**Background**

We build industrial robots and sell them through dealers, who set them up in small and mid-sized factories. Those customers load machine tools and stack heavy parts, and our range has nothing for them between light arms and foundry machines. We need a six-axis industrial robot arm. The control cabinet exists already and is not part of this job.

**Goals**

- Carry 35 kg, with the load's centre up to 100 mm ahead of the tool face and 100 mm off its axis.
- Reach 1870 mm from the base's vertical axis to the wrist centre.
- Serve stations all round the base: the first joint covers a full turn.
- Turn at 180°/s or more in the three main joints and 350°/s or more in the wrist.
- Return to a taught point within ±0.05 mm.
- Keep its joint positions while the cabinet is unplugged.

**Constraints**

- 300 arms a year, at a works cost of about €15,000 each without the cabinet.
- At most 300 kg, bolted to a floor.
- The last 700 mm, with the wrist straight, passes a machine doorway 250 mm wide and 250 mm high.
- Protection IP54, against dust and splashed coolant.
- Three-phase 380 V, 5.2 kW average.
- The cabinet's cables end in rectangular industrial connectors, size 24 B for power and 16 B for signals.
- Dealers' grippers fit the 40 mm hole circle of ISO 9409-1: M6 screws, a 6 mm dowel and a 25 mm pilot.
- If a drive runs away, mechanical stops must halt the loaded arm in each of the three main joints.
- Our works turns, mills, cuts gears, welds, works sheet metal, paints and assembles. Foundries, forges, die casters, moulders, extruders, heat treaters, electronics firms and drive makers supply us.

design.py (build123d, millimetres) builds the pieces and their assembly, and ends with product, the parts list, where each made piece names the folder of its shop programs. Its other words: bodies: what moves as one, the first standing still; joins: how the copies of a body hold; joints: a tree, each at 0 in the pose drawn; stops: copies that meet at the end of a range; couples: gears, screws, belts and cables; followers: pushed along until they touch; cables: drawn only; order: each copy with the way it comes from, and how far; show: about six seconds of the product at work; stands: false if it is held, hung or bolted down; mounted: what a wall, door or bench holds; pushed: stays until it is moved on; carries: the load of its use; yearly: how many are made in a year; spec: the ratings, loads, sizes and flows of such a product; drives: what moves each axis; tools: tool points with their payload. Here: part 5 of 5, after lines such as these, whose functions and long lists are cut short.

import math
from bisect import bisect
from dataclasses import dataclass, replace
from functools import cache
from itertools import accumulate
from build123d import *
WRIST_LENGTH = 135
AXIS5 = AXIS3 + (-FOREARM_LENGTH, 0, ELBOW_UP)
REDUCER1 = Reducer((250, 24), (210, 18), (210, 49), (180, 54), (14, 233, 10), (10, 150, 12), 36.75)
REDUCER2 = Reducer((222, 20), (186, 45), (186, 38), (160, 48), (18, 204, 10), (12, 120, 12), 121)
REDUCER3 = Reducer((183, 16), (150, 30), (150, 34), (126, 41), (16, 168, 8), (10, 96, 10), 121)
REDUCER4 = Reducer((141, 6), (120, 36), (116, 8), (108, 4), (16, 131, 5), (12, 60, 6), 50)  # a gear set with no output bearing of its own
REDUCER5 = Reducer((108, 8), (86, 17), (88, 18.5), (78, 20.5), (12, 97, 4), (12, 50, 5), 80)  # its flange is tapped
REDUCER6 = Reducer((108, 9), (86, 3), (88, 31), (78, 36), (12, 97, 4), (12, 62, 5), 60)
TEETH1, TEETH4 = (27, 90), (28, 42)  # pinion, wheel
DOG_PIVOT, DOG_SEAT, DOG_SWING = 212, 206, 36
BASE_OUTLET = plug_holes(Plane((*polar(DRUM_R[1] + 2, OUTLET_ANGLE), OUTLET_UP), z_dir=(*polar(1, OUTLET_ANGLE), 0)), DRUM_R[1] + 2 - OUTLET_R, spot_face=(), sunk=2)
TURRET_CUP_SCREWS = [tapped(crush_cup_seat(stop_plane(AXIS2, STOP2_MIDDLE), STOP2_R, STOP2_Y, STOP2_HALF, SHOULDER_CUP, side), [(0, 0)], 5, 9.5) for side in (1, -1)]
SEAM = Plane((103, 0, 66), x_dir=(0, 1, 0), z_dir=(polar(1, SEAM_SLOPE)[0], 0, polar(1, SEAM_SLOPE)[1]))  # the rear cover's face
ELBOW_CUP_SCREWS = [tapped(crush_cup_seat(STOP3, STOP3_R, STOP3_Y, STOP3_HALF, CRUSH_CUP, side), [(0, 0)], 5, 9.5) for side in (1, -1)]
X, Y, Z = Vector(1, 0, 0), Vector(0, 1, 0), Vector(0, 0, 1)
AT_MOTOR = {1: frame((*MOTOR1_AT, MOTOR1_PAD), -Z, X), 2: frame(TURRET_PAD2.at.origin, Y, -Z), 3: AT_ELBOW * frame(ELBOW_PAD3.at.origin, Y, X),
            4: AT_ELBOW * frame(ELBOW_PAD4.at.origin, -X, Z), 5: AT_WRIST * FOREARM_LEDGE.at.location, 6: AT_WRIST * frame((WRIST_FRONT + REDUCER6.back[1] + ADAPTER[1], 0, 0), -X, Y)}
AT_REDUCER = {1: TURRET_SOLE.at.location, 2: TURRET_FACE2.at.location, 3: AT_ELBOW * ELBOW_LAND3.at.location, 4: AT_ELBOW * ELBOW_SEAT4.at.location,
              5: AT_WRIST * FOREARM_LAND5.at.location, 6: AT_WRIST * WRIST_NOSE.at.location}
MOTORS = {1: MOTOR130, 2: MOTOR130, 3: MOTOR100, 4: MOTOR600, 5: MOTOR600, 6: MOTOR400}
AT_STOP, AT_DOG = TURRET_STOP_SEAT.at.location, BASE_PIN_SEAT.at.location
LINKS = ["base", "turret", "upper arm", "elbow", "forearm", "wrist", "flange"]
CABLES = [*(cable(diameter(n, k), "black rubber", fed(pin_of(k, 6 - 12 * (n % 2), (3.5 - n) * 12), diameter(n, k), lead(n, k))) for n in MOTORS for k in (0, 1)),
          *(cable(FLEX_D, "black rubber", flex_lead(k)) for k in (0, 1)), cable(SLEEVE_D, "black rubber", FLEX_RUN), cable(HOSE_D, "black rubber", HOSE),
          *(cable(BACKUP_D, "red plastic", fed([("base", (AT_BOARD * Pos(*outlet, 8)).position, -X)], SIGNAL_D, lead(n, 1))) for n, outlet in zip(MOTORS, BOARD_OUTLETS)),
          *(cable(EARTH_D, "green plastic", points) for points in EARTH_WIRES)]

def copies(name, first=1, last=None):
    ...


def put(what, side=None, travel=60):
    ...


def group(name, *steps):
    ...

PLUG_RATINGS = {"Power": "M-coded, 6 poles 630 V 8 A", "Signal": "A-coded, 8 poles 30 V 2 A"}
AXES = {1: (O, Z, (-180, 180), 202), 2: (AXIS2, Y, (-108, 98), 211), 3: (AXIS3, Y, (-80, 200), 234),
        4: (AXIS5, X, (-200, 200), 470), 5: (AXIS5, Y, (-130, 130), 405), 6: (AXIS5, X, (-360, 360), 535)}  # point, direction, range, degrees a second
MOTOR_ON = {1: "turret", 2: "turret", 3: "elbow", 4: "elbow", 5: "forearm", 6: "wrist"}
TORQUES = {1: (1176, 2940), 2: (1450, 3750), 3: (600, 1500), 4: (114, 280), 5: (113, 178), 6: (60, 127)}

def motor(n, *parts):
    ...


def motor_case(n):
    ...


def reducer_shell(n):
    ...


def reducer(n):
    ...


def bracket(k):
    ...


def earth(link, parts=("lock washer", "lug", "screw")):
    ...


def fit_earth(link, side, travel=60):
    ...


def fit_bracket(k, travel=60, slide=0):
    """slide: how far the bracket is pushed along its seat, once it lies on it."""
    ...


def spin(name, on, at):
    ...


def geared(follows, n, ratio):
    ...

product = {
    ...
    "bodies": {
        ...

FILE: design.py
        "elbow": ["Elbow housing-1", "Elbow cover-1", "Elbow gasket-1", *copies("Elbow cover screw"), *reducer_shell(3), *reducer_shell(4), "Reducer 4 rear bearing-1", *motor_case(3), *motor_case(4), "Motor 100 O-ring-1",
                  "Motor 60 O-ring-1", "Case 3 O-ring-1", "Case 4 O-ring-1", *copies("Case screw 3"), *copies("Case screw 4"), *copies("Motor screw M8", 9), *copies("Motor screw M5"),
                  "Nose ring-1", "Nose O-ring-1", "Nose seal-1", *copies("Forearm bearing cup", 1, 2), "Mouth grommet-1", "Lead stopper-1",
                  "Lip seal 4-1", *copies("Sealing ring", 4, 6), *copies("Grease plug", 4, 6), *copies("Vent plug", 3, 4), *copies("Crush cup", 1, 2), *copies("Crush cup screw", 1, 2), *bracket(6), *earth("elbow")],
        "forearm": ["Forearm-1", "Forearm hub-1", "Forearm spacer-1", "Reducer 4 output-1", "Reducer 4 front bearing-1", *copies("Output screw 4"), *copies("Ring screw"), *copies("Dowel", 1, 2), "Cable tube 4-1", *copies("Tube 4 screw"),
                    "Tube 4 O-ring-1", *copies("Forearm bearing cone", 1, 2), "Shim-1", "Hub dowel-1", *copies("Forearm screw"), *copies("Port plug", 1, 8), *earth("forearm"), *bracket(7), *copies("Plate washer", 1, 4),
                    *copies("Forearm cover", 1, 2), *copies("Cover gasket", 1, 2), *copies("Cover screw"), *reducer_shell(5), "Case 5 O-ring-1", *copies("Case screw 5"), *motor_case(5), *copies("Motor 5 screw"),
                    "Motor plate-1", *copies("Motor plate screw"), "Belt-1", "Bearing housing-1", "Trunnion bearing outer ring-1", *copies("Housing screw"),
                    "Plug bracket-1", *copies("Bracket screw", 15), "Power coupler-1", "Signal coupler-1", *copies("Power plug", 1, 2), *copies("Signal plug", 1, 2), "Lead clip-1", "Clip screw-1"],
        "wrist": ["Wrist body-1", "Reducer 5 output-1", "Clamp plate-1", *copies("Output screw 5"), "Wrist dowel-1", "Trunnion-1", "Trunnion bearing inner ring-1", *copies("Trunnion screw"), "Trunnion bush-1",
                  *motor_case(6), "Motor 60 O-ring-2", *copies("Motor 6 screw"), "Motor adapter-1", "Adapter O-ring-1", *copies("Adapter screw"), *reducer_shell(6), "Case 6 O-ring-1", *copies("Case screw 6"),
                  *copies("Wrist plug", 1, 2), "Motor 6 plug-1", *copies("Motor 6 plug screw")],
        "flange": ["Tool flange-1", "Reducer 6 output-1", "Vent plug-6", *copies("Output screw 6")],
        "stop dog": ["Stop dog-1"],
        "rotor 1": [*motor(1, "rotor"), "Pinion 1-1", "Large end washer-1", "Pinion 1 screw-1"],
        "input 1": ["Reducer 1 input-1", "Centre gear-1", *copies("Centre gear screw"), "Centre bearing inner ring-1"],
        "rotor 2": [*motor(2, "rotor"), "Reducer 2 input-1", "Input gear 2 screw-1"],
        "rotor 3": [*motor(3, "rotor"), "Reducer 3 input-1", "Input gear 3 screw-1"],
        "rotor 4": [*motor(4, "rotor"), "Pinion 4-1", "Small end washer-1", "End screw-1"],
        "input 4": ["Reducer 4 input-1", "Wheel 4-1", "Circlip-1"],
        "rotor 5": [*motor(5, "rotor"), "Motor pulley-1", "Pulley washer-1", "End screw-2"],
        "input 5": ["Reducer 5 input-1", "Wrist pulley-1", "Small end washer-2", "End screw-3"],
        "rotor 6": [*motor(6, "rotor"), "Reducer 6 input-1", "Small end washer-3", "End screw-4"],
    },
    "joins": [["Centre bearing inner ring-1", "Reducer 1 input-1", "press"], ["Trunnion bearing outer ring-1", "Bearing housing-1", "press"],
              *([cup, "Nose ring-1", "press"] for cup in copies("Forearm bearing cup", 1, 2)), *([cone, "Forearm hub-1", "press"] for cone in copies("Forearm bearing cone", 1, 2)),
              ["Lip seal 1-1", "Turret-1", "press"], ["Lip seal 4-1", "Elbow housing-1", "press"], ["Nose seal-1", "Nose ring-1", "press"],
              *([disc, "Cable guide-1", "press"] for disc in copies("Tube membrane", 1, 2)), ["Lead stopper-1", "Elbow housing-1", "press"], ["Trunnion bush-1", "Trunnion-1", "press"],
              # These dowels are m6 in H7 and the standoffs clinch themselves; both are drawn at their nominal size
              *([dowel, "Forearm-1", "press"] for dowel in copies("Dowel", 1, 2)),
              ["Hub dowel-1", "Forearm hub-1", "press"], ["Guide dowel-1", "Turret-1", "press"], *([post, "Connector panel-1", "press"] for post in copies("Standoff", 1, 4))],
    "joints": [*({"name": f"axis {n}", "type": "hinge", "on": LINKS[n - 1], "moves": LINKS[n], "at": list(at), "axis": list(axis), "range": list(travel)} for n, (at, axis, travel, _) in AXES.items()),
               *(spin(f"rotor {n}", MOTOR_ON[n], AT_MOTOR[n]) for n in MOTORS), *(spin(f"input {n}", MOTOR_ON[n], AT_REDUCER[n]) for n in (1, 4, 5)),
               {**spin("stop dog", "base", AT_DOG), "range": [-DOG_SWING, DOG_SWING]}],
    "stops": [{"joint": "stop dog", "at": side * DOG_SWING, "between": ["Stop dog-1", box]} for side, box in zip((-1, 1), copies("Crush box", 1, 2))],
    "followers": [{"joint": "stop dog", "between": ["Stop dog-1", "Stop sleeve-1"], "pushed": True}],
    "couples": [geared("input 1", 1, -REDUCER1.ratio), geared("rotor 2", 2, REDUCER2.ratio), geared("rotor 3", 3, -REDUCER3.ratio),
                geared("input 4", 4, -REDUCER4.ratio), geared("input 5", 5, -REDUCER5.ratio), geared("rotor 6", 6, -REDUCER6.ratio),
                {"follows": "rotor 1", "drive": "input 1", "ratio": -TEETH1[1] / TEETH1[0], "between": ["Pinion 1-1", "Centre gear-1"]},
                {"follows": "rotor 4", "drive": "input 4", "ratio": -TEETH4[1] / TEETH4[0], "between": ["Pinion 4-1", "Wheel 4-1"]},
                {"follows": "rotor 5", "drive": "input 5", "between": ["Motor pulley-1", "Wrist pulley-1"], "belt": "Belt-1"}],
    "drives": [{"joint": f"axis {n}", "by": motor(n, "stator", "rotor"), "rated": rated, "peak": peak, "speed": AXES[n][3], "brake": True} for n, (rated, peak) in TORQUES.items()],
    "tools": [{"on": "Tool flange-1", "at": list(AXIS5 - X * WRIST_LENGTH), "payload_kg": 35}],
    "cables": CABLES,
    # The input gears of axes 2 and 3 go in with their reducers here; in service they stay on the motors' shafts and come out with them
    # The harness is threaded before the covers and the panel go on, and the gear rooms are greased last
    "order": [
        put(["Base-1"]), put(copies("Crush box", 1, 2), Z), put(copies("Crush box screw"), Z), put(["Stop dog-1"], Z), put(["Shoulder screw-1"], Z), put(["Vent plug-5"], BASE_OUTLET.at.z_dir),
        group("drive 1", put([*reducer(1), "Reducer 1 input bearing-1"]), put(["Centre gear-1"], Z), put(copies("Centre gear screw"), Z), put(["Case 1 O-ring-1"], Z, 90), put(["Hollow carrier O-ring-1"], -Z),
              put(["Centre bearing inner ring-1", "Centre bearing outer ring-1"], Z)),
        group("guide", put(["Cable guide-1"]), put(["Tube membrane-1"], Z), put(["Tube membrane-2"], Z)),
        group("turret", put(["Turret-1"]), put(["Guide dowel-1"], -Z, 120), put(["@guide"], -Z, 120), put(["Lip seal 1-1"], -Z, 180), put(["@drive 1"], -Z, 180), put(copies("Case screw 1"), -Z, 90),
              put(["Stop sleeve-1"], -Z, 80), put(["Stop screw-1"], -Z, 120)),
        group("tube 1", put(["Cable tube 1-1"]), put(["Tube 1 O-ring-1"], Z, 170)),
        put(["@turret"], Z, 110), put(copies("Output screw 1"), -Z, 210), put(["@tube 1"], -Z, 320), put(copies("Tube 1 screw"), -Z, 190), put(copies("Port plug", 9, 12), -Z, 180),
        *fit_earth("base", -Z, 180), *fit_earth("turret", Z, 360),
        *fit_bracket(1, 180), *fit_bracket(2, 180), *fit_bracket(3, 360), put(copies("Vent plug", 1, 2), Z, 360), put(copies("Sealing ring", 1, 3), -Y, 140), put(copies("Grease plug", 1, 3), -Y, 140),
        group("motor 1", put(motor(1)), put(["Motor 130 O-ring-1"], -Z, 80), put(["Pinion 1-1"], -Z), put(["Large end washer-1"], -Z), put(["Pinion 1 screw-1"], -Z)),
        put(["@motor 1"], Z, 400), put(copies("Motor screw M8", 1, 4), Z, 340),
        *(put([part], holes.at.z_dir, 40) for k, holes in enumerate(TURRET_CUP_SCREWS) for part in (f"Shoulder crush cup-{k + 1}", f"Crush cup screw-{k + 3}")),
        group("drive 2", put(reducer(2)), put(["Case 2 O-ring-1"], -Y, 130), put(["Carrier O-ring-1"], Y)), put(["@drive 2"], Y, 300), put(copies("Case screw 2"), Y, 220),
        group("motor 2", put(motor(2)), put(["Motor 130 O-ring-2"], Y, 80)), put(["@motor 2"], -Y, 180), put(copies("Motor screw M8", 5, 8), -Y, 240), put(["Input gear 2 screw-1"], Y, 280),
        put(["Upper arm-1"], Y, 180), put(copies("Output screw 2"), Y, 170), put(["Sealing ring-7"], Y, 130), put(["Grease plug-7"], Y, 130), *fit_earth("upper arm", Y, 130), *fit_bracket(4, 140),
        group("drive 3", put(reducer(3)), put(["Case 3 O-ring-1"], -Y, 110), put(["Carrier O-ring-2"], Y)),
        group("motor 3", put(motor(3)), put(["Motor 100 O-ring-1"], Y, 70)),
        group("drive 4", put([*reducer(4), "Reducer 4 rear bearing-1", "Reducer 4 front bearing-1"]), put(["Case 4 O-ring-1"], X, 80), put(["Wheel 4-1"], X), put(["Circlip-1"], X), put(["Nose O-ring-1"], -X)),
        group("nose", put(["Nose ring-1"]), put(["Forearm bearing cup-1"], X), put(["Forearm bearing cup-2"], -X), put(["Forearm bearing cone-2"], -X), put(["Nose seal-1"], -X), put(["Forearm hub-1"], -X, 90),
              put(["Forearm bearing cone-1"], X), put(["Shim-1"], X), put(["@drive 4"], X), put(copies("Output screw 4"), -X, 100), put(["Hub dowel-1"], -X)),
        group("motor 4", put(motor(4)), put(["Motor 60 O-ring-1"], -X), put(["Pinion 4-1"], -X), put(["Small end washer-1"], -X), put(["End screw-1"], -X)),
        group("elbow", put(["Elbow housing-1"]), put(["Lip seal 4-1"], -X, 110), put(["@nose"], -X, 110), put(copies("Case screw 4"), -X, 100), put(copies("Vent plug", 3, 4), X, 220),
              put(["Tube 4 O-ring-1"], -X), put(["Cable tube 4-1"], -X, 170), put(copies("Tube 4 screw"), -X), *fit_earth("elbow", X, 220),
              {"put": ["Lead stopper-1"], "path": [[0, 0, -9.5], [0, -60, 0]]}, put(["Mouth grommet-1"], -Y),
              put(["@motor 4"], X, 240), put(copies("Motor screw M5", 1, 4), X, 220), put(["@drive 3"], Y, 150), put(copies("Case screw 3"), Y, 80), put(copies("Sealing ring", 4, 6), -Y), put(copies("Grease plug", 4, 6), -Y), put(["@motor 3"], -Y, 100),
              put(copies("Motor screw M8", 9), -Y, 220), put(["Input gear 3 screw-1"], Y, 140), *fit_bracket(6, 80),
              *(put([f"{part}-{k + 1}"], holes.at.z_dir, 30) for k, holes in enumerate(ELBOW_CUP_SCREWS) for part in ("Crush cup", "Crush cup screw"))),
        put(["@elbow"], -Y, 420), put(copies("Output screw 3"), Y, 150), put(["Sealing ring-8"], Y, 130), put(["Grease plug-8"], Y, 130), *fit_bracket(5, 140),
        group("forearm", put(["Forearm-1"]), put(copies("Dowel", 1, 2), X), put(["Forearm spacer-1"], X), put(copies("Ring screw"), X), *fit_earth("forearm", Y)),
        put(["@forearm"], -X), put(copies("Forearm screw"), -X, 780), put(copies("Port plug", 1, 8), -X, 210), *fit_bracket(7, 160, 20),
        group("drive 5", put(reducer(5)), put(["Case 5 O-ring-1"], -Y)), {"put": ["@drive 5"], "path": [[0, 32, 0], [-130, 0, 0]]}, put(copies("Case screw 5"), -Y),
        put(["Wrist body-1"], -X, 160), put(["Wrist dowel-1"], Y, 150), put(["Clamp plate-1"], Y, 150), put(copies("Output screw 5"), Y, 150), put(["Trunnion-1"], Y, 70), put(copies("Trunnion screw"), Y, 70),
        group("bearing 5", put(["Bearing housing-1"]), put(["Trunnion bearing inner ring-1", "Trunnion bearing outer ring-1"], -Y)), put(["@bearing 5"], Y), put(copies("Housing screw"), Y),
        group("gear 6", put([*reducer_shell(6), "Reducer 6 output-1"]), put(["Case 6 O-ring-1"], X), put(["Adapter O-ring-1"], X)),
        group("drive 6", put(motor(6)), put(["Motor 60 O-ring-2"], -X), put(["Motor adapter-1"], -X), put(copies("Motor 6 screw"), X, 150),
              put(["Reducer 6 input-1"], -X), put(["Small end washer-3"], -X), put(["End screw-4"], -X), put(["@gear 6"], -X), put(copies("Adapter screw"), X, 150), put(["Vent plug-6"], -X)),
        put(["@drive 6"], -X, 160), put(copies("Case screw 6"), -X), put(["Tool flange-1"], -X), put(copies("Output screw 6"), -X),
        put(["Motor 6 plug-1"], Y), put(copies("Motor 6 plug screw"), Y), put(["Trunnion bush-1"], Y), put(["Wrist plug-1"], Z), put(["Wrist plug-2"], -Z),
        group("motor 5", put(motor(5)), put(["Motor plate-1"], -Y), put(copies("Motor 5 screw"), Y, 170), put(["Motor pulley-1"], -Y)),
        put(["@motor 5"], -Y, 200), put(["Wrist pulley-1"], -Y), put(["Small end washer-2"], -Y), put(["End screw-3"], -Y), put(["Belt-1"], -Y),
        put(["Pulley washer-1"], -Y), put(["End screw-2"], -Y), put(copies("Plate washer", 1, 4), -Y), put(copies("Motor plate screw"), -Y),
        put(["Plug bracket-1"], -Y, 160), put(copies("Bracket screw", 15), -Y, 160), put(["Lead clip-1"], Y), put(["Clip screw-1"], Y),
        *({"put": [f"{kind} {part}" for kind in PLUG_RATINGS], "path": [[x, 0, 0], [0, -140, 0]]} for part, x in (("coupler-1", -18), ("plug-1", 12), ("plug-2", -12))),
        put(["Cover gasket-1"], -Y), put(["Forearm cover-1"], -Y), put(copies("Cover screw", 1, 11), -Y), put(["Cover gasket-2"], Y), put(["Forearm cover-2"], Y), put(copies("Cover screw", 12), Y),
        put(["Elbow gasket-1"], SEAM.z_dir, 80), put(["Elbow cover-1"], SEAM.z_dir, 80), put(copies("Elbow cover screw"), SEAM.z_dir, 80),
        group("panel", put(["Connector panel-1"]), put(copies("Standoff", 1, 4), X), put(["Backup board-1"], -X), put(copies("Board screw"), -X), put(["Power connector-1", "Signal connector-1"], X), put(copies("Connector screw"), X)),
        put(["Panel gasket-1"], X), put(["@panel"], X), put(copies("Panel screw"), X), put(["Bottom gasket-1"], -Z), put(["Bottom plate-1"], -Z), put(copies("Bottom plate screw"), -Z),
    ],
    "show": [{"move": {"axis 1": -60, "axis 2": -45, "axis 3": 10, "axis 5": -55}, "seconds": 1.4},
             {"move": {"axis 2": -10, "axis 3": 25, "axis 4": 90, "axis 5": 40, "axis 6": 180}, "seconds": 1.1},
             {"move": {"axis 1": 125, "axis 2": -50, "axis 3": 20, "axis 4": 0, "axis 5": -60, "axis 6": -190}, "seconds": 2},
             {"move": {"axis 1": 0, "axis 2": 0, "axis 3": 0, "axis 5": 0, "axis 6": 0}, "seconds": 1.6}],
    "stands": False,
    "mounted": ["Base-1"],
    "carries": [{"on": ["Tool flange-1"], "newtons": 350}],
    "spec": {"grams": 261000, "ip": 54, "volts": 380, "watts": 5200, "mates": [["Tool flange-1", "PCD 40"]]},
}
